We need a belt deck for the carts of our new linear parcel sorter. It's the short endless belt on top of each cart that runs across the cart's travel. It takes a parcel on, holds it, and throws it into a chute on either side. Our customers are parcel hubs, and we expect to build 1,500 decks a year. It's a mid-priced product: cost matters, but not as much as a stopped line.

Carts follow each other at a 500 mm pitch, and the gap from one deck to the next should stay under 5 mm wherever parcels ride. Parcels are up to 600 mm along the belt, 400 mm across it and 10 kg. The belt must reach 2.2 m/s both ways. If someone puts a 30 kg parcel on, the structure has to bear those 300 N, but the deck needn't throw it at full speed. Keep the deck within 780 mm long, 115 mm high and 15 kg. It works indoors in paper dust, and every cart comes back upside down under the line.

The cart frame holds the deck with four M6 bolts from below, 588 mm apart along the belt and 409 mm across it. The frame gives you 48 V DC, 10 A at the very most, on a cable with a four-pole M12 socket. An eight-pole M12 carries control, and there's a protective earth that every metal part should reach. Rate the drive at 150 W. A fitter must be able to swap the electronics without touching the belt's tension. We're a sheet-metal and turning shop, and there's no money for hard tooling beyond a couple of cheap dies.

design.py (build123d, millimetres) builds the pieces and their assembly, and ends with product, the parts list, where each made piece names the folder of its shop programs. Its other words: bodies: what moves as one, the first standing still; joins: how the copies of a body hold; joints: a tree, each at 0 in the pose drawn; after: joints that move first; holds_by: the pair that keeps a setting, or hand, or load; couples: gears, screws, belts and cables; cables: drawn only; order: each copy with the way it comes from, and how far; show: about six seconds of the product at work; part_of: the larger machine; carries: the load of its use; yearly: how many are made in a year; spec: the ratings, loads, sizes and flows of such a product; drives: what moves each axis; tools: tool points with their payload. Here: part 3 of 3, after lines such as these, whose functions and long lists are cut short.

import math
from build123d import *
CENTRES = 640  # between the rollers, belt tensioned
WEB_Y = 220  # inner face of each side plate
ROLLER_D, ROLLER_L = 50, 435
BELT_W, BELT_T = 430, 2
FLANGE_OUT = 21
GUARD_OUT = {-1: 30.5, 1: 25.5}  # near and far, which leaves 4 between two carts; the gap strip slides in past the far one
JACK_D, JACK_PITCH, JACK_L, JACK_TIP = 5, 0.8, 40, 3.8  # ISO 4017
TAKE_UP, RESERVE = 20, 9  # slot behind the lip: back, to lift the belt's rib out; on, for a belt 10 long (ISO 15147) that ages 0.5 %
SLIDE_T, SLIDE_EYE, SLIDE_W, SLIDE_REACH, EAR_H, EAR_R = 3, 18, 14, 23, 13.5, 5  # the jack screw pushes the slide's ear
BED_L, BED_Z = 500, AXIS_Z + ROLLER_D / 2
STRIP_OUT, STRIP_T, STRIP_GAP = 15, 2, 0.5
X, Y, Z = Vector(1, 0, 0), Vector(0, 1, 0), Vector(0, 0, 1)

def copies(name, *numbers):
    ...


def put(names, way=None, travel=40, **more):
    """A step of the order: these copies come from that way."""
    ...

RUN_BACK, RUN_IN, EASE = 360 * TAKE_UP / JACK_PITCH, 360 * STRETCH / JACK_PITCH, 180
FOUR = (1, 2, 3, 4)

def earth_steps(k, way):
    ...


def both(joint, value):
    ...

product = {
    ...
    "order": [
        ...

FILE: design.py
        # The roller comes potted and tested, its lead straight. Plug and sleeve pass web, keeper and nut; only then is the lead laid over and the elbow clipped on.
        # To change the roller, the elbow is peeled off and the nut runs back over the lead, which then clears the keeper's screws; the keeper may stay on the web.
        put("@drive", Y), put("Shaft keeper-1", path=[-Y * 10, -Z * 40]), put(copies("Keeper screw", 1, 2), -Y), put("Shaft nut-1", -Y, 90), put("Lead sleeve-1", -Y), put("Lead elbow-1", -Y),
        # Each roller is clamped to the near plate as it goes in, so it stands by itself while belt and far plate follow.
        put("@idler roller", Y), put("Tension slide-1", path=[-Y * SLIDE_T, -Z * 30]), put("Idler washer-1", -Y), put("Idler screw-1", -Y),
        put("Belt-1", in_place="wound"),  # it is endless, and is drawn over both rollers from the open side with the idler slid back
        put("@far side", Y), put(copies("Frame screw", 4, 5, 6) + copies("Cover screw", 3, 4), Y), put("Shaft keeper-2", Y, 10), put(copies("Keeper screw", 3, 4), Y),
        put("Stub washer-1", Y), put("Stub screw-1", Y), put("Tension slide-2", path=[Y * SLIDE_T, -Z * 30]), put("Idler washer-2", Y), put("Idler screw-2", Y),
        put(copies("Lock nut", 1, 2), -Z, 20), put(copies("Jack screw", 1, 2), -X, JACK_L),
        put("@driver", -Z, 50), put(copies("Tray screw", *FOUR), -Z), put("Lead plug-1", -Y, 90), *earth_steps(2, -Y),
    ],
    "show": [
        {"move": {**both("lock", RUN_BACK), **both("clamp", EASE)}, "seconds": 0.3},
        {"move": both("jack", -RUN_BACK), "seconds": 0.4},
        {"move": {"take-up": -TAKE_UP}, "seconds": 0.3},
        {"move": {"take-up": 0}, "seconds": 0.3},
        {"move": both("jack", 0), "seconds": 0.4},
        {"move": {**both("lock", 0), **both("clamp", 0)}, "seconds": 0.3},
        {"move": {"belt drive": 720}, "seconds": 1},
        {"move": {"belt drive": 1800}, "seconds": 1.3},
        {"move": {"belt drive": 0}, "seconds": 1.7},
    ],
    "spec": {
        "size": [CENTRES + ROLLER_D + 2 * BELT_T, 2 * WEB_Y + GUARD_OUT[-1] + FLANGE_OUT + STRIP_OUT, BED_Z + BELT_T],
        "grams": 13000,
        "volts": 48, "watts": 150,
        "loads": [{"joint": "belt drive", "newton_metres": 4.5}],
    },
}
